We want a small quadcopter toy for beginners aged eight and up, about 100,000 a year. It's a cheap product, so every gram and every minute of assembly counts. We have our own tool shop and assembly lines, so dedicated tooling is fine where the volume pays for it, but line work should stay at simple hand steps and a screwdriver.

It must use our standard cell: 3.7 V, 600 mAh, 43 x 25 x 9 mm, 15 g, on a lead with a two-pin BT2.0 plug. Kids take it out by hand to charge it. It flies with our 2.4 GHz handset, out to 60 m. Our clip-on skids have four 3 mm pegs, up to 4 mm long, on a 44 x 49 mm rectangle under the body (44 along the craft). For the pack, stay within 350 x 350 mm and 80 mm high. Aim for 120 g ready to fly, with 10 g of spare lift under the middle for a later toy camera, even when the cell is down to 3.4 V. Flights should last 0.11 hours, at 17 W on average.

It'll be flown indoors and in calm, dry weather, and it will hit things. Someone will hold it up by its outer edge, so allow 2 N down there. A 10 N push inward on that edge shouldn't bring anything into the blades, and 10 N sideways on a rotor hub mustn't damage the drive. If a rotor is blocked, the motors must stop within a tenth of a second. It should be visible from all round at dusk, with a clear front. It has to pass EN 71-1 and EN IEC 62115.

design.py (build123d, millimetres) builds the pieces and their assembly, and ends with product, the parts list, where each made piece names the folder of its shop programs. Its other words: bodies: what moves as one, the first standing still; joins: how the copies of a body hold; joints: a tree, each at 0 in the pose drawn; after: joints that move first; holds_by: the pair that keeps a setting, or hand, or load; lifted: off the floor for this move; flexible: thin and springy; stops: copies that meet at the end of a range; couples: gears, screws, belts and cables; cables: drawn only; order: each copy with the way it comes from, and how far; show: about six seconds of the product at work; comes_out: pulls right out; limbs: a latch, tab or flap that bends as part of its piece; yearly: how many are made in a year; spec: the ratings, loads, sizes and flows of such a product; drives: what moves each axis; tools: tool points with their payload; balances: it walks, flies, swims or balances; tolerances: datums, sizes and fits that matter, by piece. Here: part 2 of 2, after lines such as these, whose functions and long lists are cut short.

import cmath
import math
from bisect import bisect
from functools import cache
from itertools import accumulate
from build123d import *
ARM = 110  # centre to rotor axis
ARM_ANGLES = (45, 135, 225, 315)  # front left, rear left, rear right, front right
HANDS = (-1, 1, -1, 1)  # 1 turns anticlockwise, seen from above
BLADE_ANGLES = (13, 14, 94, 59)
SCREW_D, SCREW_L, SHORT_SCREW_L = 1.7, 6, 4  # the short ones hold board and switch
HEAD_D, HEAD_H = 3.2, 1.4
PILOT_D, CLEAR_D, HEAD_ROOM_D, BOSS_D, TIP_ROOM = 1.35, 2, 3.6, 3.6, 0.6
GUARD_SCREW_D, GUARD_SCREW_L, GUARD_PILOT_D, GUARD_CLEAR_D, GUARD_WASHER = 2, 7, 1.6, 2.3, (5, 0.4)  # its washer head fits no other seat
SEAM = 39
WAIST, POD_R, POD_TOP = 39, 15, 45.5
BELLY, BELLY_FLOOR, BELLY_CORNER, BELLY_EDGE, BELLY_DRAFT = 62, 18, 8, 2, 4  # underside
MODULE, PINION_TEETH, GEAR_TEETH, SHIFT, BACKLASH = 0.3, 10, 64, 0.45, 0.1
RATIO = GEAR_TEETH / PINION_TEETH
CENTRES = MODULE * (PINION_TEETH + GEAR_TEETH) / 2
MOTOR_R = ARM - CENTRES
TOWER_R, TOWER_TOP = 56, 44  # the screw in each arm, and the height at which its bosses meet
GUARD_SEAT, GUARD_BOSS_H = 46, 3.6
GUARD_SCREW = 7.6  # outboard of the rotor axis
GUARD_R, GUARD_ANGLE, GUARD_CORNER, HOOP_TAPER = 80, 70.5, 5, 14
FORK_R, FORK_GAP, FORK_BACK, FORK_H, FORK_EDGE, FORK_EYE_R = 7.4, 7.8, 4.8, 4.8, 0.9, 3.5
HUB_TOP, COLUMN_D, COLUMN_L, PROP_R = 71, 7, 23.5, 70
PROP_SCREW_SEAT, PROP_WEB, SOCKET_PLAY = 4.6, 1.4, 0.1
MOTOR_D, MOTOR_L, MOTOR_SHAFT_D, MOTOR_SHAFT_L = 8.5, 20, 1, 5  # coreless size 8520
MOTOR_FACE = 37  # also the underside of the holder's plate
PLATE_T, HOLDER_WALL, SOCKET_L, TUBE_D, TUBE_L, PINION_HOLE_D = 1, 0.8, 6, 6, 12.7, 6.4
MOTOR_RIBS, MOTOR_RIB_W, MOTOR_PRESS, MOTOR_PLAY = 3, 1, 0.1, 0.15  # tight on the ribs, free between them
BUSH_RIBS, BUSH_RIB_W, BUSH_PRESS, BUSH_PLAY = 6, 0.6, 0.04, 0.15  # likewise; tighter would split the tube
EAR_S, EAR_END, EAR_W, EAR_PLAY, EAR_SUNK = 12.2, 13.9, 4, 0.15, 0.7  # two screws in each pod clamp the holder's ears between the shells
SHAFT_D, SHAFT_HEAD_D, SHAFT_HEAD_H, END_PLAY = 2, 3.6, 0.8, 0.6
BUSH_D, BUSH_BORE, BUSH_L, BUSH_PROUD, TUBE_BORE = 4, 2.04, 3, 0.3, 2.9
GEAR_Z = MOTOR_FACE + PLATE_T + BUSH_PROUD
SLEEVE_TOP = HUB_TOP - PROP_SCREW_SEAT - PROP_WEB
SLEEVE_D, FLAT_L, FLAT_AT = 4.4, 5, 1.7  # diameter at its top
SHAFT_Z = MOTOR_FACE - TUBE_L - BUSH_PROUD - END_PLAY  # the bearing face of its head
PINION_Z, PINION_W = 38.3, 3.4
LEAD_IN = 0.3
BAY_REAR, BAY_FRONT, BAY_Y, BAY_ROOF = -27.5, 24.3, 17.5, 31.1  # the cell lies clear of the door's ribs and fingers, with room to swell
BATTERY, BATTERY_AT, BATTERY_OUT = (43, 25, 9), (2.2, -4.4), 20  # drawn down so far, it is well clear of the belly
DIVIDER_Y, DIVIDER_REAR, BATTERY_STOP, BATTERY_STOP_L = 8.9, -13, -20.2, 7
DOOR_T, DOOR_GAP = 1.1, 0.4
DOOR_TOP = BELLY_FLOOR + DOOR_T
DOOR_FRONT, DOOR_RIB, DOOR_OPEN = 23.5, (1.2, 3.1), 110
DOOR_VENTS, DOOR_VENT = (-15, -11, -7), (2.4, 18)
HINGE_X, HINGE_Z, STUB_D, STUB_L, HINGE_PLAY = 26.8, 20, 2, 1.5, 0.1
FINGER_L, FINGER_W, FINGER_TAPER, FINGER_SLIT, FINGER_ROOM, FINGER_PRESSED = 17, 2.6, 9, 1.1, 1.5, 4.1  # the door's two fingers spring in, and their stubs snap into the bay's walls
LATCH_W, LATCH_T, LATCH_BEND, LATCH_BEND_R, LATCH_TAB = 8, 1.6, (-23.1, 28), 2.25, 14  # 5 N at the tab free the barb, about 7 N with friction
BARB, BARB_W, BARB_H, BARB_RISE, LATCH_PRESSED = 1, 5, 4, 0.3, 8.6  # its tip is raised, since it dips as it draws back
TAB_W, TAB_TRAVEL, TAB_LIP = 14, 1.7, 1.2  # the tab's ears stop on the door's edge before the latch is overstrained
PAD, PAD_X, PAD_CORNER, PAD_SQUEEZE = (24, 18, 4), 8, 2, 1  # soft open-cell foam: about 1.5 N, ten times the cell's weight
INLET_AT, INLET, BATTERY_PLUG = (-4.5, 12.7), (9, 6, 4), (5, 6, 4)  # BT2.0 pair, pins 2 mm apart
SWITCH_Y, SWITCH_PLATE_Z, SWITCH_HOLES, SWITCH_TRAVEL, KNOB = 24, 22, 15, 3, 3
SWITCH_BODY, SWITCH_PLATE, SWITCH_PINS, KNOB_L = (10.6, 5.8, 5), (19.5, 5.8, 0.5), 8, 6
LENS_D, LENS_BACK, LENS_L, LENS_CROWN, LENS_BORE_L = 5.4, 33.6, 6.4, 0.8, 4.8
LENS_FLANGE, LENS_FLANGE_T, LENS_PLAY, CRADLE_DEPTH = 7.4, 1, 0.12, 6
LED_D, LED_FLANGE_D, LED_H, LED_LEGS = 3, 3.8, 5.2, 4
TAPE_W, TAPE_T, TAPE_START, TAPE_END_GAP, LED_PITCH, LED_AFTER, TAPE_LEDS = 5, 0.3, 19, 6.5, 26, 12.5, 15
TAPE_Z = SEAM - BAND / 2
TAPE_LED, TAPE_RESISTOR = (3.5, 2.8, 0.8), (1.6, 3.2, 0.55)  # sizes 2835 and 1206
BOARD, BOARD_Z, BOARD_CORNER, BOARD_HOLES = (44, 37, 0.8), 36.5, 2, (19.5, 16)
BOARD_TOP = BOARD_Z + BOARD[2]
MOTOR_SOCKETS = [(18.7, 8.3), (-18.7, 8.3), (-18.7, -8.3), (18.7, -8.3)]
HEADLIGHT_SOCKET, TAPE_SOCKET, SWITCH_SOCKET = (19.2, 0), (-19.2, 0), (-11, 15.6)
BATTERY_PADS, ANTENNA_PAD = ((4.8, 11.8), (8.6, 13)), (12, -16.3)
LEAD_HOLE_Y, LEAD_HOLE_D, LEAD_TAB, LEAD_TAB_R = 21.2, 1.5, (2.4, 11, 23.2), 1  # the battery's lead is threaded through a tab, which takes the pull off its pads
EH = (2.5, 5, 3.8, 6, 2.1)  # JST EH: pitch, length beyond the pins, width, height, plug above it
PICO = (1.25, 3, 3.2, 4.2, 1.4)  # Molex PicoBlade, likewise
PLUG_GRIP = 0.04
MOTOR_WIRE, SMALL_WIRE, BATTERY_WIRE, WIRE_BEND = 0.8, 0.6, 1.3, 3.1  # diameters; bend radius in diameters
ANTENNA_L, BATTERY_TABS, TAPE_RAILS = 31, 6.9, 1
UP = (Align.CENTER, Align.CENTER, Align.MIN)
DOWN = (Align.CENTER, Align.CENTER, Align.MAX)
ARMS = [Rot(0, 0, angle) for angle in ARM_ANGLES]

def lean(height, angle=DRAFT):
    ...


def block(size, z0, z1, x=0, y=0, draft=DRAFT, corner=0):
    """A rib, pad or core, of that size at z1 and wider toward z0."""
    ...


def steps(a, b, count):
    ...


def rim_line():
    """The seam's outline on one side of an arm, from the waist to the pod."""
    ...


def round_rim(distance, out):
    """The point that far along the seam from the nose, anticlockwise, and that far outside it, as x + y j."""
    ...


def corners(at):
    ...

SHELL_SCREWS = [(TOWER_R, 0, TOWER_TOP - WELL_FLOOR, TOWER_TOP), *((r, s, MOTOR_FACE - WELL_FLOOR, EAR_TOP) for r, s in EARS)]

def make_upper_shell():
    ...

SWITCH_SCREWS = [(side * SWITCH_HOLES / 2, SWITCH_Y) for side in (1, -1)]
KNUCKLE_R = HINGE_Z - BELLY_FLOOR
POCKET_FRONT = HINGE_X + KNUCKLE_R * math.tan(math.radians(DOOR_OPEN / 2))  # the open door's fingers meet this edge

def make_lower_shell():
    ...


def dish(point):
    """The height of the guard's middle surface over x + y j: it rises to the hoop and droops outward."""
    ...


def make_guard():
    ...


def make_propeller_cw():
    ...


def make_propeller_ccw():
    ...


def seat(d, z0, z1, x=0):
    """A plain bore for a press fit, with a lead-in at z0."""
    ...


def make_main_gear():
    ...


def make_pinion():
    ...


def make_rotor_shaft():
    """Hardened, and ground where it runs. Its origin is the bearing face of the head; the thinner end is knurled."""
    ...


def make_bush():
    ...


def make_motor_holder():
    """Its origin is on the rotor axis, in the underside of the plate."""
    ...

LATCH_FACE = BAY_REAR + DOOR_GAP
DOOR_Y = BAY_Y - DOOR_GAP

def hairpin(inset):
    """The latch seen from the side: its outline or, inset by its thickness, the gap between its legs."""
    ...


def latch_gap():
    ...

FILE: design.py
def door_rib(side):
    """It stiffens an edge of the door against the pad, and widens into a finger that ends in a knuckle."""
    root, top = HINGE_X - FINGER_L, BELLY_FLOOR + DOOR_RIB[1]
    with BuildPart() as rib:
        with BuildSketch(Plane.XZ):
            Polygon((LATCH_FACE, BELLY_FLOOR), (HINGE_X, BELLY_FLOOR), (HINGE_X, top), (BATTERY_STOP, top), (LATCH_FACE, DOOR_TOP), align=None)
            with Locations((HINGE_X, HINGE_Z)):
                Circle(KNUCKLE_R)
        extrude(amount=BAY_Y, both=True)
        with BuildSketch():
            plan = ((LATCH_FACE, 0), (LATCH_FACE, DOOR_RIB[0]), (root - FINGER_TAPER, DOOR_RIB[0]), (root, FINGER_W), (POCKET_FRONT, FINGER_W), (POCKET_FRONT, 0))
            Polygon([(x, side * (DOOR_Y - inward)) for x, inward in plan[::side]], align=None)
        extrude(amount=BAY_ROOF, mode=Mode.INTERSECT)
    return rib.part


def door_stub(side):
    """A pivot on one of the door's fingers. Its end slopes, so that the bay's wall presses the finger aside, and a door forced past its stop comes off unharmed."""
    with BuildPart() as stub:
        with BuildSketch(Plane((HINGE_X, side * DOOR_Y, HINGE_Z), z_dir=(0, side, 0))):
            Circle(STUB_D / 2)
        extrude(amount=STUB_L)
        split(bisect_by=Plane((HINGE_X, side * (DOOR_Y + STUB_L), HINGE_Z - STUB_D / 4), z_dir=(0, side, 0.75)), keep=Keep.BOTTOM)
    return stub.part


def make_battery_door():
    """Built as it lies shut in the belly."""
    bend_x, bend_z = LATCH_BEND
    with BuildPart() as latch:
        with BuildSketch(Plane.XZ):
            add(hairpin(0))
            add(hairpin(LATCH_T), mode=Mode.SUBTRACT)
            with Locations((LATCH_FACE + LATCH_T + 0.2, BELLY_FLOOR)):
                Rectangle(4 * LATCH_BEND_R, 8, align=(Align.MIN, Align.MAX), mode=Mode.SUBTRACT)
        extrude(amount=LATCH_W, both=True)
        add(block((20, LATCH_W - 2 * lean(bend_z - DOOR_TOP)), DOOR_TOP, bend_z + 2 * LATCH_BEND_R, bend_x).fuse(block((20, TAB_W), DOOR_TOP, LATCH_TAB, bend_x, draft=0)), mode=Mode.INTERSECT)
        # The barb is all ramp, so that the door is either caught or visibly open.
        with BuildSketch(Plane.XZ):
            Polygon((LATCH_FACE + 0.5, DOOR_TOP), (LATCH_FACE + 1, DOOR_TOP + BARB_H), (BAY_REAR - BARB, DOOR_TOP + BARB_RISE), (BAY_REAR + HINGE_PLAY, DOOR_TOP), align=None)
        extrude(amount=BARB_W / 2, both=True)
        # A lip on either side of the barb gives the fingertip a hold to pull the door down.
        lip = (TAB_W - BARB_W - 1) / 2
        add([block((TAB_LIP, lip), LATCH_TAB, LATCH_TAB + TAB_LIP, LATCH_FACE - TAB_LIP / 2, side * (TAB_W - lip) / 2, 0) for side in (1, -1)])
    with BuildPart() as door:
        with BuildSketch(Plane.XY.offset(BELLY_FLOOR)):
            with Locations((LATCH_FACE, 0)):
                Rectangle(DOOR_FRONT - LATCH_FACE, 2 * DOOR_Y, align=(Align.MIN, Align.CENTER))
            with Locations((LATCH_FACE + LATCH_T + TAB_TRAVEL, 0)):
                Rectangle(10, TAB_W + 2.4, align=(Align.MAX, Align.CENTER), mode=Mode.SUBTRACT)
            with Locations(*((HINGE_X, side * (DOOR_Y - FINGER_W - FINGER_SLIT / 2)) for side in (1, -1))):
                SlotOverall(2 * FINGER_L, FINGER_SLIT, mode=Mode.SUBTRACT)
            with Locations(*((x, BATTERY_AT[1]) for x in DOOR_VENTS)):
                SlotOverall(DOOR_VENT[1], DOOR_VENT[0], rotation=90, mode=Mode.SUBTRACT)
        extrude(amount=DOOR_T)
        add(latch.part)
        add(latch_gap(), mode=Mode.SUBTRACT)
        add([door_rib(1), door_rib(-1), door_stub(1), door_stub(-1)])
    return door.part


def make_battery_pad():
    with BuildPart() as pad:
        with BuildSketch():
            RectangleRounded(PAD[0], PAD[1], PAD_CORNER)
        extrude(amount=PAD[2])
    return pad.part


def lamp_bore():
    return seat(LED_D + LENS_PLAY, 0, LENS_BORE_L)


def make_nose_lens():
    with BuildPart() as lens:
        with BuildSketch(Plane.XZ):
            with BuildLine():
                shoulder = LENS_L - LENS_CROWN
                edge = (LENS_D / 2 - lean(shoulder), shoulder)
                Polyline((0, LENS_L), (0, 0), (LENS_D / 2, 0), edge)
                TangentArc((0, LENS_L), edge, tangent=(1, 0))
            make_face()
        revolve(axis=Axis.Z)
        add(block((LENS_FLANGE, LENS_FLANGE), 0, LENS_FLANGE_T, corner=0.6))
        add(lamp_bore(), mode=Mode.SUBTRACT)
    return lens.part


def socket_pins(at, kind, count, along_y=True):
    """Where the pins of a socket lie, from pin 1 on."""
    offsets = [(k - (count - 1) / 2) * kind[0] for k in range(count)]
    return [(at[0], at[1] + v) if along_y else (at[0] + v, at[1]) for v in offsets]


def make_flight_board():
    with BuildPart() as board:
        with BuildSketch() as outline:
            RectangleRounded(BOARD[0], BOARD[1], BOARD_CORNER)
            with Locations((LEAD_TAB[0], 0)):
                Rectangle(LEAD_TAB[1] - LEAD_TAB[0], LEAD_TAB[2], align=Align.MIN)
            fillet([v for v in outline.vertices() if v.Y > 0 and abs(v.X) < BOARD_HOLES[0]], LEAD_TAB_R)
            with Locations(*((x, LEAD_HOLE_Y) for x, _ in BATTERY_PADS)):
                Circle(LEAD_HOLE_D / 2, mode=Mode.SUBTRACT)
            with Locations(*corners(BOARD_HOLES)):
                Circle(CLEAR_D / 2, mode=Mode.SUBTRACT)
        extrude(amount=BOARD[2])
    return board.part


# ---------------------------------------------------------------- bought parts


def make_screw(length, d=SCREW_D, washer=None):
    """A pan-head tapping screw with a cross recess; washer: the diameter and thickness of a flange under its head."""
    with BuildPart() as screw:
        with BuildSketch(Plane.XZ):
            Polygon((0, -length), (0.15, -length), (d / 2, 0.8 * d - length), (d / 2, 0), (HEAD_D / 2, 0), (HEAD_D / 2, HEAD_H - 0.6), (HEAD_D / 2 - 0.5, HEAD_H), (0, HEAD_H), align=None)
            if washer:
                Rectangle(washer[0] / 2, washer[1], align=Align.MIN)
        revolve(axis=Axis.Z)
        with BuildSketch(Plane.XY.offset(HEAD_H)):
            Rectangle(1.8, 0.45)
            Rectangle(0.45, 1.8)
        extrude(amount=-0.8, mode=Mode.SUBTRACT)
    return screw.part


def make_motor():
    with BuildPart() as can:
        Cylinder(MOTOR_D / 2, MOTOR_L, align=DOWN)
        chamfer(can.edges().filter_by(GeomType.CIRCLE), LEAD_IN)
        Hole(MOTOR_SHAFT_D / 2 + 0.02, MOTOR_L - 3)
    return can.part


def make_motor_shaft():
    with BuildPart() as shaft:
        with Locations((0, 0, MOTOR_SHAFT_L)):
            Cylinder(MOTOR_SHAFT_D / 2, MOTOR_SHAFT_L + MOTOR_L - 3.05, align=DOWN)
        chamfer(shaft.edges().sort_by(Axis.Z)[-1], 0.1)
    return shaft.part


def make_battery():
    with BuildPart() as cell:
        Box(*BATTERY, align=UP)
        fillet(cell.edges().filter_by(Axis.X), 2)
    return cell.part


def make_battery_socket():
    with BuildPart() as socket:
        Box(*INLET, align=DOWN)
        with Locations((-INLET[0] / 2, 0, -INLET[2] / 2)):
            Box(8, INLET[1] - 1.6, INLET[2] - 1.6, mode=Mode.SUBTRACT)
    return socket.part


def make_battery_plug():
    with BuildPart() as plug:
        Box(BATTERY_PLUG[0], BATTERY_PLUG[1] - 0.6, BATTERY_PLUG[2] - 0.4, align=(Align.MAX, Align.CENTER, Align.CENTER))
        Box(7.6, INLET[1] - 1.6 + PLUG_GRIP, INLET[2] - 1.6)
    return plug.part


def make_switch_body():
    with BuildPart() as body:
        Box(*SWITCH_PLATE, align=UP)
        Box(SWITCH_BODY[0], SWITCH_BODY[1], SWITCH_BODY[2] + SWITCH_PLATE[2], align=UP)
        with GridLocations(SWITCH_TRAVEL, 0, 3, 1):
            Box(0.8, 0.4, SWITCH_PINS, align=UP)
        Box(KNOB + SWITCH_TRAVEL, KNOB + 0.1, 2, align=UP, mode=Mode.SUBTRACT)
        with Locations((0, 0, 1)):
            Box(KNOB + SWITCH_TRAVEL + 2.2, KNOB + 1.1, 3.1, align=UP, mode=Mode.SUBTRACT)
        with GridLocations(SWITCH_HOLES, 0, 2, 1):
            Cylinder(CLEAR_D / 2, 2, mode=Mode.SUBTRACT)
    return body.part


def make_switch_slider():
    with BuildPart() as slider:
        with Locations((0, 0, 1.05)):
            Box(KNOB, KNOB, KNOB_L + 1.05, align=DOWN)
            Box(KNOB + 2, KNOB + 1, 3, align=UP)
    return slider.part


def plug_nose(kind, count, tight=0.0):
    """The keyed end of a plug, which its socket takes; the pins lie along y."""
    pitch, beyond, width, height, _ = kind
    with BuildPart() as nose:
        with Locations((0, 0, 1.5)):
            Box(width - 1.2, pitch * (count - 1) + beyond - 1.2 + tight, height - 1.5, align=UP)
        with Locations((width / 2 - 0.6, 0, 1.5)):
            Box(1.2, pitch / 2, height - 1.5, align=UP)
    return nose.part


def make_socket(kind, count):
    pitch, beyond, width, height, _ = kind
    with BuildPart() as socket:
        Box(width, pitch * (count - 1) + beyond, height, align=UP)
        add(plug_nose(kind, count), mode=Mode.SUBTRACT)
    return socket.part


def make_plug(kind, count):
    pitch, beyond, width, height, above = kind
    with BuildPart() as plug:
        add(plug_nose(kind, count, PLUG_GRIP))
        with Locations((0, 0, height)):
            Box(width - 0.4, pitch * (count - 1) + beyond - 0.2, above, align=UP)
    return plug.part


def make_headlight():
    with BuildPart() as lamp:
        Cylinder(LED_D / 2, LED_H, align=UP)
        fillet(lamp.edges().sort_by(Axis.Z)[-1], LED_D / 2 - 0.1)
        Cylinder(LED_FLANGE_D / 2, 1, align=UP)
        with GridLocations(0, 2.5, 1, 2):
            Box(0.5, 0.5, LED_LEGS, align=DOWN)
    return lamp.part


TAPE_END = 4 * (rim_line().length + math.pi / 2 * POD_R) - TAPE_END_GAP


def make_light_tape():
    """The left one, as it lies round two pods; the right one is the same, turned over."""
    with BuildPart() as tape:
        with BuildSketch():
            with BuildLine():
                inner, outer = ([(p.real, p.imag) for p in (round_rim(d, out) for d in steps(TAPE_START, TAPE_END, 210))] for out in (0, TAPE_T))
                Spline(inner)
                Spline(outer)
                Line(inner[0], outer[0])
                Line(inner[-1], outer[-1])
            make_face()
        extrude(amount=TAPE_W / 2, both=True)
    return tape.part


def make_chip(size):
    with BuildPart() as chip:
        Box(*size, align=UP)
    return chip.part


def on_tapes(first, size):
    """The places of chips of that size on both tapes, one a pitch."""
    places = []
    for distance in (TAPE_START + first + LED_PITCH * k for k in range(TAPE_LEDS + (first < LED_AFTER))):
        a, middle, b = (round_rim(distance + v * size[0] / 2, TAPE_T) for v in (-1, 0, 1))
        out = -1j * (b - a) / abs(b - a)
        spot = middle + out * max((((a + b) / 2 - middle) / out).real, 0)
        places.append(Plane((spot.real, spot.imag, 0), x_dir=(-out.imag, out.real, 0), z_dir=(out.real, out.imag, 0)).location)
    return [tape * place for tape in TAPES for place in places]


# ---------------------------------------------------------------- where things stand

PODS = [arm * Pos(ARM, 0, 0) for arm in ARMS]
ROTORS = [Pos(pod.position) * Rot(0, 0, angle) for pod, angle in zip(PODS, BLADE_ANGLES)]
MOTORS = [arm * Pos(MOTOR_R, 0, MOTOR_FACE) for arm in ARMS]
PINIONS = [Pos(motor.position) * Rot(0, 0, arm + 180 / PINION_TEETH - RATIO * (blade - arm - 180)) for motor, arm, blade in zip(MOTORS, ARM_ANGLES, BLADE_ANGLES)]
TAPES = [Pos(0, 0, TAPE_Z), Pos(0, 0, TAPE_Z) * Rot(180, 0, 0)]
BATTERY_Z = DOOR_TOP + PAD[2] - PAD_SQUEEZE
LEAD_Z = DOOR_TOP + INLET[2] / 2
ON_BOARD = Pos(0, 0, BOARD_TOP)
MOTOR_PLUGS = [ON_BOARD * Pos(x, y) * Rot(0, 0, 0 if x > 0 else 180) for x, y in MOTOR_SOCKETS]

if __name__ == "__main__":
    guard, holder, bush, gear, pinion, shaft = make_guard(), make_motor_holder(), make_bush(), make_main_gear(), make_pinion(), make_rotor_shaft()
    propeller_cw, propeller_ccw, motor, motor_shaft = make_propeller_cw(), make_propeller_ccw(), make_motor(), make_motor_shaft()
    screw, short_screw, guard_screw = make_screw(SCREW_L), make_screw(SHORT_SCREW_L), make_screw(GUARD_SCREW_L, GUARD_SCREW_D, GUARD_WASHER)
    motor_socket, motor_plug = make_socket(EH, 2), make_plug(EH, 2)
    tape, tape_led, tape_resistor = make_light_tape(), make_chip(TAPE_LED), make_chip(TAPE_RESISTOR)
    assembly = Compound(children=[
        Location() * make_lower_shell(),  # Lower shell-1
        Location() * make_upper_shell(),  # Upper shell-1
        *[pod * Pos(0, 0, GUARD_SEAT) * guard for pod in PODS],  # Guard
        *[rotor * Pos(0, 0, HUB_TOP) * propeller_cw for rotor in ROTORS[0::2]],  # Propeller CW
        *[rotor * Pos(0, 0, HUB_TOP) * propeller_ccw for rotor in ROTORS[1::2]],  # Propeller CCW
        *[rotor * Pos(0, 0, HUB_TOP - PROP_SCREW_SEAT) * screw for rotor in ROTORS],  # Propeller screw
        *[rotor * Pos(0, 0, GEAR_Z) * gear for rotor in ROTORS],  # Main gear
        *[rotor * Pos(0, 0, SHAFT_Z) * shaft for rotor in ROTORS],  # Rotor shaft
        *[pod * Pos(0, 0, MOTOR_FACE) * holder for pod in PODS],  # Motor holder
        *[pod * Pos(0, 0, z) * bush for pod in PODS for z in (GEAR_Z - BUSH_L, SHAFT_Z + END_PLAY)],  # Bush
        *[place * motor for place in MOTORS[0::2]],  # Motor CCW
        *[place * motor for place in MOTORS[1::2]],  # Motor CW
        *[place * motor_shaft for place in PINIONS[0::2]],  # Motor rotor CCW
        *[place * motor_shaft for place in PINIONS[1::2]],  # Motor rotor CW
        *[place * Pos(0, 0, PINION_Z - MOTOR_FACE) * pinion for place in PINIONS],  # Pinion
        *[arm * Pos(r, s, head) * Rot(180, 0, 0) * screw for arm in ARMS for r, s, head, _ in SHELL_SCREWS],  # Shell screw
        *[pod * Pos(GUARD_SCREW, 0, GUARD_SEAT + FORK_H) * guard_screw for pod in PODS],  # Guard screw
        Pos(0, 0, BOARD_Z) * make_flight_board(),  # Flight board-1
        *[ON_BOARD * Pos(*at) * short_screw for at in corners(BOARD_HOLES)],  # Board screw
        *[place * motor_socket for place in MOTOR_PLUGS],  # Motor socket
        *[place * motor_plug for place in MOTOR_PLUGS],  # Motor plug
        ON_BOARD * Pos(*HEADLIGHT_SOCKET) * make_socket(PICO, 2),  # Headlight socket-1
        ON_BOARD * Pos(*HEADLIGHT_SOCKET) * make_plug(PICO, 2),  # Headlight plug-1
        ON_BOARD * Pos(*TAPE_SOCKET) * make_socket(PICO, 4),  # Tape socket-1
        ON_BOARD * Pos(*TAPE_SOCKET) * make_plug(PICO, 4),  # Tape plug-1
        ON_BOARD * Pos(*SWITCH_SOCKET) * Rot(0, 0, -90) * make_socket(PICO, 3),  # Switch socket-1
        ON_BOARD * Pos(*SWITCH_SOCKET) * Rot(0, 0, -90) * make_plug(PICO, 3),  # Switch plug-1
        Pos(0, SWITCH_Y, SWITCH_PLATE_Z) * make_switch_body(),  # Power switch-1
        Pos(SWITCH_TRAVEL / 2, SWITCH_Y, SWITCH_PLATE_Z) * make_switch_slider(),  # Switch slider-1
        *[Pos(*at, SWITCH_PLATE_Z + SWITCH_PLATE[2]) * short_screw for at in SWITCH_SCREWS],  # Switch screw
        Pos(LENS_BACK, 0, SEAM) * Rot(0, 90, 0) * make_nose_lens(),  # Nose lens-1
        Pos(LENS_BACK - 1, 0, SEAM) * Rot(0, 90, 0) * make_headlight(),  # Headlight-1
        *[place * tape for place in TAPES],  # Light tape
        *[place * tape_led for place in on_tapes(1.5 + LED_AFTER, TAPE_LED)],  # Tape LED
        *[place * tape_resistor for place in on_tapes(1.5, TAPE_RESISTOR)],  # Tape resistor
        Pos(*BATTERY_AT, BATTERY_Z) * make_battery(),  # Battery-1
        Pos(*INLET_AT, DOOR_TOP + INLET[2]) * make_battery_socket(),  # Battery socket-1
        Pos(INLET_AT[0] - INLET[0] / 2, INLET_AT[1], LEAD_Z) * make_battery_plug(),  # Battery plug-1
        Location() * make_battery_door(),  # Battery door-1
        Pos(PAD_X, BATTERY_AT[1], DOOR_TOP) * make_battery_pad(),  # Battery pad-1
    ])


# ---------------------------------------------------------------- wiring


def lead(d, colour, points, place=Location()):
    """A wire along the points, with its corners rounded."""
    points = [(place * Pos(p)).position for p in points]
    ways = [(b - a).normalized() for a, b in zip(points, points[1:])]
    through = [(points[0], ways[0])]
    for corner, before, after in zip(points[1:], ways, ways[1:]):
        turn = math.radians(before.get_angle(after))
        radius = WIRE_BEND * d
        reach, inward, middle = radius * math.tan(turn / 2), (after - before).normalized(), (before + after).normalized()
        through += [(corner - before * reach, before), (corner + inward * radius * (1 / math.cos(turn / 2) - 1), middle), (corner + after * reach, after)]
    through.append((points[-1], ways[-1]))
    return {"d": d, "finish": f"{colour} plastic", "through": [["frame", [round(v, 3) for v in point], [round(v, 4) for v in way]] for point, way in through]}


def motor_leads(k):
    """From its plug over the board's corner, along the arm on either side of the boss, round the holder's socket, down the foot and up into the motor."""
    top, under, level, gap = BOARD_TOP + EH[3] + EH[4], MOTOR_FACE - MOTOR_L, MOTOR_FACE - 2, ARM - CENTRES / 2
    pins = [(ARMS[k].inverse() * Pos(*pin)).position for pin in socket_pins(MOTOR_SOCKETS[k], EH, 2)]
    if MOTOR_SOCKETS[k][0] < 0:
        pins.reverse()
    # The gears reverse the sense: a clockwise rotor has the anticlockwise motor, whose plus is white; the clockwise motor's is red.
    colours = ("white", "black") if HANDS[k] < 0 else ("red", "blue")
    sides = (-1, 1) if pins[0].Y < pins[1].Y else (1, -1)
    return [lead(MOTOR_WIRE, colour, [(pin.X, pin.Y, top), (pin.X, pin.Y, top + 3.5), (40, 5 * side, top + 1), (TOWER_R, 5 * side, SEAM), (84, 4 * side, level),
                                      (MOTOR_R + 1.6, 7.2 * side, level), (gap, 2.9 * side, level), (gap, 2.9 * side, under - 2.8), (MOTOR_R, 2 * side, under - 2.8), (MOTOR_R, 2 * side, under)], ARMS[k])
            for pin, side, colour in zip(pins, sides, colours)]


def small_leads():
    top = BOARD_TOP + PICO[3] + PICO[4]
    over = top + 3
    leads = []
    for (x, y), colour in zip(socket_pins(TAPE_SOCKET, PICO, 4), ("red", "black", "black", "red")):
        # Plus is the lower rail of the left tape, and so the upper rail of the right one, which is turned over.
        end, z = round_rim(TAPE_END, TAPE_T + SMALL_WIRE / 4), TAPE_Z + math.copysign(TAPE_RAILS, y) * (1 if colour == "black" else -1)
        leads.append(lead(SMALL_WIRE, colour, [(end.real, math.copysign(end.imag, y), z), (end.real, y, z), (-30, y, z), (-30, y, over), (x, y, over), (x, y, top)]))
    for (x, y), colour in zip(socket_pins(HEADLIGHT_SOCKET, PICO, 2), ("red", "black")):
        leg, legs = math.copysign(1.25, y), LENS_BACK - 1 - LED_LEGS
        leads.append(lead(SMALL_WIRE, colour, [(legs, leg, SEAM), (legs - 3, leg, SEAM), (legs - 3, leg, over), (x, y, over), (x, y, top)]))
    for (x, y), pin in zip(socket_pins(SWITCH_SOCKET, PICO, 3, False)[:2], (0, SWITCH_TRAVEL)):
        leads.append(lead(SMALL_WIRE, "yellow", [(pin, SWITCH_Y, SWITCH_PLATE_Z + SWITCH_PINS), (pin, SWITCH_Y, over), (x, y, over), (x, y, top)]))
    x, y = ANTENNA_PAD
    return [*leads, lead(SMALL_WIRE, "grey", [(x, y, BOARD_TOP), (x, y, BOARD_TOP + 12), (x - ANTENNA_L + 11, y, BOARD_TOP + 12)])]


def battery_leads():
    """The cell's lead, outside the latch's cheek; and the board's: from its pads up and over, down through the tab, and in a loop that lets the plugs come out of the bay."""
    cell, plug, socket = BATTERY_AT[0] - BATTERY[0] / 2, INLET_AT[0] - INLET[0] / 2 - BATTERY_PLUG[0], INLET_AT[0] + INLET[0] / 2
    under, loop, arch = BAY_ROOF - BATTERY_WIRE / 2 - 0.1, BAY_FRONT - 1.5, BOARD_TOP + WIRE_BEND * BATTERY_WIRE + 0.2
    leads = []
    for (x, y), side, colour in zip(BATTERY_PADS, (-1, 1), ("red", "black")):
        pin, tab, turn = INLET_AT[1] + side, BATTERY_Z + BATTERY[2] / 2 + 1.3 + side * 0.8, cell - 5.2 - side * 0.9
        leads += [lead(BATTERY_WIRE, colour, [(cell, BATTERY_TABS, tab), (turn, BATTERY_TABS, tab), (turn, pin + 1.2, LEAD_Z), (plug, pin, LEAD_Z)]),
                  lead(BATTERY_WIRE, colour, [(socket, pin, LEAD_Z), (loop, pin, LEAD_Z), (loop, pin, under), (x + 2, pin, under), (x, LEAD_HOLE_Y, under),
                                              (x, LEAD_HOLE_Y, arch), (x, y, arch), (x, y, BOARD_TOP)])]
    return leads


# ---------------------------------------------------------------- the product

ROTOR_NAMES = ("front left", "rear left", "rear right", "front right")
PROPELLERS = ("Propeller CW-1", "Propeller CCW-1", "Propeller CW-2", "Propeller CCW-2")
PLUGS = [*((f"Motor plug-{n}", f"Motor socket-{n}") for n in (1, 2, 3, 4)), *((f"{name} plug-1", f"{name} socket-1") for name in ("Headlight", "Tape", "Switch"))]
ABOVE, BELOW = [0, 0, 1], [0, 0, -1]
HOOP_MIDDLE = list((PODS[0] * Pos(GUARD_R, 0, GUARD_SEAT + dish(complex(GUARD_R)))).position)
DRIVE_MOTORS = ("CCW-1", "CW-1", "CCW-2", "CW-2")  # each turns against its rotor
MOTOR = "coreless brushed DC motor 8.5 x 20, 3.7 V 1.6 A, 0.45 ohm, 48000 rpm, knurled 1 mm shaft"
MOTOR_KINDS = {"CW": f"{MOTOR}, clockwise at the shaft end, red and blue leads", "CCW": f"{MOTOR}, anticlockwise at the shaft end, white and black leads"}
SWITCH = f"slide switch SS-12F15G{KNOB_L} with {KNOB_L} mm knob, 0.5 A 50 V"
TAPE = "self-adhesive LED tape 5 mm, 3.7 V 0.1 A"
SCREW = {"bought": f"TAPPING {SCREW_D}x{SCREW_L}", "finish": "nickel steel"}


def copies(name, count, first=1):
    return [f"{name}-{n}" for n in range(first, first + count)]


def made(folder, material, finish):
    return {"folder": folder, "material": material, "finish": finish}


def connector(name, grams):
    return {"bought": name, "material": "PA6", "finish": "#f1ead8 plastic", "grams": grams}


def put(names, way, travel):
    return {"put": [names] if isinstance(names, str) else names, "from": way, "travel": travel}


def drive_group(n, motor):
    return {"group": f"drive {n}", "steps": [
        {"put": [f"Motor holder-{n}"]}, put(f"Bush-{2 * n - 1}", ABOVE, 8), put(f"Bush-{2 * n}", BELOW, 8),
        {"group": f"motor {n}", "steps": [{"put": [f"Motor {motor}", f"Motor rotor {motor}"]}, put(f"Pinion-{n}", ABOVE, 8)]},
        put(f"@motor {n}", BELOW, 20), put(f"Rotor shaft-{n}", BELOW, 36), put(f"Main gear-{n}", ABOVE, 22)]}


def flight(roll, pitch, yaw, turns, seconds):
    shares = [1 + roll * math.copysign(1, pod.position.Y) + pitch * math.copysign(1, pod.position.X) + yaw * hand for pod, hand in zip(PODS, HANDS)]
    return {"move": {f"{name} rotor": round(360 * turns * share) for name, share in zip(ROTOR_NAMES, shares)}, "seconds": seconds, "steady": True}


product = {
    "name": "Toy quadcopter drone",
    "yearly": 100000,
    "pieces": {
        "Lower shell": made("lower_shell", "ABS", "white plastic"),
        "Upper shell": made("upper_shell", "ABS", "white plastic"),
        "Guard": made("guard", "PP", "white plastic"),
        "Propeller CW": made("propeller_cw", "PP", "white plastic"),
        "Propeller CCW": made("propeller_ccw", "PP", "white plastic"),
        "Main gear": made("main_gear", "acetal (POM)", "white plastic"),
        "Pinion": made("pinion", "PA6", "#f1ead8 plastic"),
        "Rotor shaft": made("rotor_shaft", "bolt steel 23MnB4", "nickel steel"),
        "Bush": made("bush", "sintered bronze", "bronze"),
        "Motor holder": made("motor_holder", "PA6-GF30", "black plastic"),
        "Battery door": made("battery_door", "ABS", "white plastic"),
        "Battery pad": made("battery_pad", "foam", "black foam"),
        "Nose lens": made("nose_lens", "PC", "#1c1a1c plastic"),
        "Flight board": made("flight_board", "FR4", "green"),
        **{f"Motor {hand}": {"bought": name, "material": "steel", "finish": "nickel steel", "grams": 4.75} for hand, name in MOTOR_KINDS.items()},
        # The shaft alone; its winding counts with the can
        **{f"Motor rotor {hand}": {"bought": name, "material": "steel", "finish": "steel", "grams": 0.13} for hand, name in MOTOR_KINDS.items()},
        "Battery": {"bought": "lithium-polymer battery 3.7 V 0.6 Ah 25C with protection circuit and thermistor", "finish": "aluminium", "grams": 15},
        "Battery plug": connector("BT2.0 battery plug, 9 A", 0.2),
        "Battery socket": connector("BT2.0 battery socket, 9 A", 0.3),
        "Power switch": {"bought": SWITCH, "material": "steel", "finish": "nickel steel", "grams": 0.6},
        "Switch slider": {"bought": SWITCH, "material": "PA6", "finish": "black plastic", "grams": 0.1},
        "Motor socket": connector("JST EH socket B2B-EH-A, 3 A", 0.15),
        "Motor plug": connector("JST EH plug EHR-2, 3 A", 0.12),
        "Headlight socket": connector("PicoBlade socket 53047-0210, 1 A", 0.05),
        "Headlight plug": connector("PicoBlade plug 51021-0200, 1 A", 0.04),
        "Switch socket": connector("PicoBlade socket 53047-0310, 1 A", 0.07),
        "Switch plug": connector("PicoBlade plug 51021-0300, 1 A", 0.05),
        "Tape socket": connector("PicoBlade socket 53047-0410, 1 A", 0.09),
        "Tape plug": connector("PicoBlade plug 51021-0400, 1 A", 0.07),
        "Headlight": {"bought": "LED 3", "finish": "clear"},
        "Light tape": {"bought": TAPE, "material": "PET", "finish": "#d3d1dc plastic", "grams": 0.8, "flexible": True},
        "Tape LED": {"bought": TAPE, "finish": "#eee2a0 plastic", "grams": 0.02},
        "Tape resistor": {"bought": TAPE, "finish": "#3a2420 plastic", "grams": 0.01},
        # All screws form their own thread in plastic, whose grip locks them. A propeller's torque passes through the flat, not through its screw.
        **{f"{name} screw": SCREW for name in ("Propeller", "Shell")},
        **{f"{name} screw": {**SCREW, "bought": f"TAPPING {SCREW_D}x{SHORT_SCREW_L}"} for name in ("Board", "Switch")},
        "Guard screw": {**SCREW, "bought": f"washer-head tapping screw PWA {GUARD_SCREW_D} x {GUARD_SCREW_L}", "material": "steel",
                        "threads": [{"male": True, "d": GUARD_SCREW_D, "pitch": -0.6, "from": [0, 0, 0], "to": [0, 0, -GUARD_SCREW_L]}]},
    },
    "bodies": {
        "frame": ["Lower shell-1"],
        **{f"{name} rotor": [PROPELLERS[n - 1], f"Propeller screw-{n}", f"Main gear-{n}", f"Rotor shaft-{n}"] for n, name in enumerate(ROTOR_NAMES, 1)},
        **{f"{name} motor": [f"Motor rotor {DRIVE_MOTORS[n - 1]}", f"Pinion-{n}"] for n, name in enumerate(ROTOR_NAMES, 1)},
        "door": ["Battery door-1", "Battery pad-1"],
        "slider": ["Switch slider-1"],
        "cell": ["Battery-1"],
    },
    "joins": [
        *([a, b, "press"] for n, motor in enumerate(DRIVE_MOTORS, 1)
          for a, b in ((f"Motor {motor}", f"Motor holder-{n}"), (f"Pinion-{n}", f"Motor rotor {motor}"), (f"Main gear-{n}", f"Rotor shaft-{n}"))),
        *([f"Bush-{n}", f"Motor holder-{(n + 1) // 2}", "press"] for n in range(1, 9)),
        *([socket, "Flight board-1", "solder"] for _, socket in PLUGS),
        *([plug, socket, "press"] for plug, socket in PLUGS),
        ["Battery plug-1", "Battery socket-1", "press"],  # this pair lies free in the bay, on its leads
        *([tape, "Lower shell-1", "glue"] for tape in copies("Light tape", 2)),  # self-adhesive, as is the pad
        ["Battery pad-1", "Battery door-1", "glue"],
        ["Headlight-1", "Nose lens-1", "glue"],
    ],
    "joints": [
        *({"name": f"{name} rotor", "type": "hinge", "on": "frame", "moves": f"{name} rotor", "at": [pod.position.X, pod.position.Y, GEAR_Z - TUBE_L / 2], "axis": [0, 0, hand]}
          for name, pod, hand in zip(ROTOR_NAMES, PODS, HANDS)),
        *({"name": f"{name} motor", "type": "hinge", "on": "frame", "moves": f"{name} motor", "at": list(motor.position), "axis": [0, 0, hand]}
          for name, motor, hand in zip(ROTOR_NAMES, MOTORS, HANDS)),
        {"name": "door", "type": "hinge", "on": "frame", "moves": "door", "at": [HINGE_X, 0, HINGE_Z], "axis": [0, -1, 0], "range": [0, DOOR_OPEN],
         "after": {"latch": LATCH_PRESSED}, "lifted": True, "holds_by": ["Battery door-1", "Lower shell-1"]},
        # With the door open, the cell is taken out to be charged.
        {"name": "cell", "type": "slide", "on": "frame", "moves": "cell", "at": [*BATTERY_AT, BATTERY_Z], "axis": BELOW, "range": [0, BATTERY_OUT], "comes_out": True,
         "after": {"latch": LATCH_PRESSED, "door": DOOR_OPEN}, "lifted": True, "holds_by": ["Battery pad-1", "Battery-1"]},
        {"name": "switch", "type": "slide", "on": "frame", "moves": "slider", "at": [0, SWITCH_Y, SWITCH_PLATE_Z], "axis": [-1, 0, 0], "range": [0, SWITCH_TRAVEL],
         "holds_by": ["Switch slider-1", "Power switch-1"]},
    ],
    "limbs": [{"name": "latch", "of": "Battery door-1", "box": [[BAY_REAR - 2, -TAB_W / 2 - 0.5, LATCH_TAB - 1], [LATCH_BEND[0] - 0.8, TAB_W / 2 + 0.5, LATCH_BEND[1]]],
               "at": [LATCH_BEND[0] - LATCH_BEND_R + LATCH_T / 2, 0, LATCH_BEND[1]], "axis": [0, -1, 0], "range": [0, LATCH_PRESSED]},
              *({"name": f"{name} finger", "of": "Battery door-1", "at": [HINGE_X - FINGER_L, side * (DOOR_Y - FINGER_W / 2), DOOR_TOP], "axis": [0, 0, -side], "range": [0, FINGER_PRESSED],
                 "box": [[x, y, z] for x, y, z in zip((HINGE_X - FINGER_L, HINGE_X + KNUCKLE_R + 1), sorted((side * (DOOR_Y - FINGER_W - 0.3), side * (DOOR_Y + STUB_L + 1))), (BELLY_FLOOR - 1, HINGE_Z + KNUCKLE_R + 1))]}
                for name, side in (("left", 1), ("right", -1)))],
    "stops": [{"joint": "door", "at": at, "between": [part, "Lower shell-1"]} for at, part in ((0, "Battery door-1"), (DOOR_OPEN, "left finger"), (DOOR_OPEN, "right finger"))]
    + [{"joint": "cell", "at": 0, "between": ["Battery-1", "Lower shell-1"]}]
    + [{"joint": "switch", "at": at, "between": ["Switch slider-1", "Power switch-1"]} for at in (0, SWITCH_TRAVEL)],
    "couples": [{"follows": f"{name} motor", "drive": f"{name} rotor", "ratio": -RATIO, "between": [f"Pinion-{n}", f"Main gear-{n}"]} for n, name in enumerate(ROTOR_NAMES, 1)],

    # The motor gives 0.72 mN m an ampere beyond its idle 0.12 A, through 6.4 to 1 at 85%: rated at 1.6 A, peak at 2.1 A; up to 6000 rpm at light load.
    # Hover takes 4.2 mN m at 4100 rpm, and 1.2 A a motor, of which 0.9 W is heat. With 0.07 ohm in cell, plug, fuse and shunt, and 0.05 in each stage,
    # the rotors reach 5450 rpm and lift 240 g on a full cell, 5050 rpm and 207 g at its mean 3.8 V, and 175 g at 3.4 V.
    "drives": [{"joint": f"{name} rotor", "by": [f"Motor {motor}", f"Motor rotor {motor}"], "rated": 0.0058, "peak": 0.0077, "speed": 36000} for name, motor in zip(ROTOR_NAMES, DRIVE_MOTORS)],
    "tools": [{"on": "Battery door-1", "at": [0, 0, BELLY_FLOOR], "payload_kg": 0.01}],  # spare lift, taken under the middle; there is no mount
    "balances": True,
    # Battery rail, 3.7 V, 4.6 A in hover and 8.5 A at full throttle: 22 AWG leads and the BT2.0 pair to the board's pads, then a 10 A fuse against short circuits, and a shunt.
    # Switched rail, 3.7 V, 50 mA: through the yellow pair and the slide switch to regulator, current amplifier and headlight. Off, every gate is pulled low and all drives stop.
    # Logic rail, 3.0 V, 30 mA: from the regulator, for the controller, the motion sensor and the radio with its grey antenna wire.
    # Motors, 2.1 A each at full throttle: a low-side transistor and flyback diode each, a 3 A plug and a 26 AWG pair along the arm. They start on a ramp, under 3 A.
    # A blocked motor would draw up to 7 A. The controller reads the shunt each millisecond, and when the current lies 1 A over what the four pulse widths
    # should draw, it cuts all motors within 20 ms, until the throttle is closed.
    # Light tapes, 0.2 A: a self-resetting 0.35 A fuse and one low-side transistor; the four-way plug feeds both through the tail notch.
    "cables": [*(wire for k in range(4) for wire in motor_leads(k)), *small_leads(), *battery_leads()],
    "order": [
        {"put": ["Lower shell-1"]},
        *(step for n, motor in enumerate(DRIVE_MOTORS, 1) for step in (drive_group(n, motor), put(f"@drive {n}", ABOVE, 30))),
        put(["Power switch-1", "Switch slider-1"], ABOVE, 25), put(copies("Switch screw", 2), ABOVE, 22),
        {"group": "board", "steps": [{"put": ["Flight board-1"]}, put([socket for _, socket in PLUGS], ABOVE, 8)]},
        put("@board", ABOVE, 12), put(copies("Board screw", 4), ABOVE, 15),
        {"group": "lamp", "steps": [{"put": ["Nose lens-1"]}, put("Headlight-1", [-1, 0, 0], 8)]}, put("@lamp", ABOVE, 10),
        *(put([f"Light tape-{n + 1}", *copies("Tape LED", TAPE_LEDS, 1 + n * TAPE_LEDS), *copies("Tape resistor", TAPE_LEDS + 1, 1 + n * (TAPE_LEDS + 1))], BELOW, 42) for n in (0, 1)),
        put([plug for plug, _ in PLUGS], ABOVE, 10),
        put("Upper shell-1", ABOVE, 30), put(copies("Shell screw", 12), BELOW, 30),
        put(copies("Guard", 4), ABOVE, 25), put(copies("Guard screw", 4), ABOVE, 25),
        put(list(PROPELLERS), ABOVE, 25), put(copies("Propeller screw", 4), ABOVE, 15),
        {"group": "plugs", "steps": [{"put": ["Battery socket-1"]}, put("Battery plug-1", [-1, 0, 0], 6)]}, put("@plugs", BELOW, 15), put("Battery-1", BELOW, 15),
        {"group": "door", "steps": [{"put": ["Battery door-1"]}, put("Battery pad-1", ABOVE, 15)]},
        put("@door", BELOW, 16),
    ],
    "show": [{"light": True, "seconds": 0.6}, flight(0, 0, 0, 2, 1.5), flight(0, -0.1, 0, 5, 1.3), flight(0.05, 0, 0, 8, 1.3), flight(0, 0, 0.05, 11, 1.3)],
    # The bushes' seats are held close in size, and to the motor's socket for the gears' centre distance.
    "tolerances": {"Motor holder": {"datums": [[0, EAR_S - 2, 0], [(MOTOR_D - MOTOR_PRESS) / 2 - CENTRES, 0, -SOCKET_L / 2]],
                                    "features": [{"at": [0, 0, -0.5], "d": BUSH_D - BUSH_PRESS, "size": [-0.05, 0.02], "position": 0.14},
                                                 {"at": [0, 0, 1.5 - TUBE_L], "d": BUSH_D - BUSH_PRESS, "size": [-0.05, 0.02], "position": 0.14}]}},
    # Loads: the craft held by one hoop; a knock on a hoop; a propeller's full lift; a knock on its hub, which the gear's sleeve takes.
    "spec": {"grams": 120, "size": [318, 318, 71], "volts": 3.7, "watts": 17, "run_hours": 0.11,
             "loads": [{"on": "Guard-1", "newtons": 2, "way": BELOW, "at": HOOP_MIDDLE}, {"on": "Guard-1", "newtons": 10, "way": [-1, -1, 0], "at": HOOP_MIDDLE},
                       {"on": PROPELLERS[0], "newtons": 0.6, "way": ABOVE},
                       {"on": "Main gear-1", "newtons": 10, "way": [-1, -1, 0], "at": list((PODS[0] * Pos(SLEEVE_D / 2, 0, SLEEVE_TOP - 1)).position)}]},
}
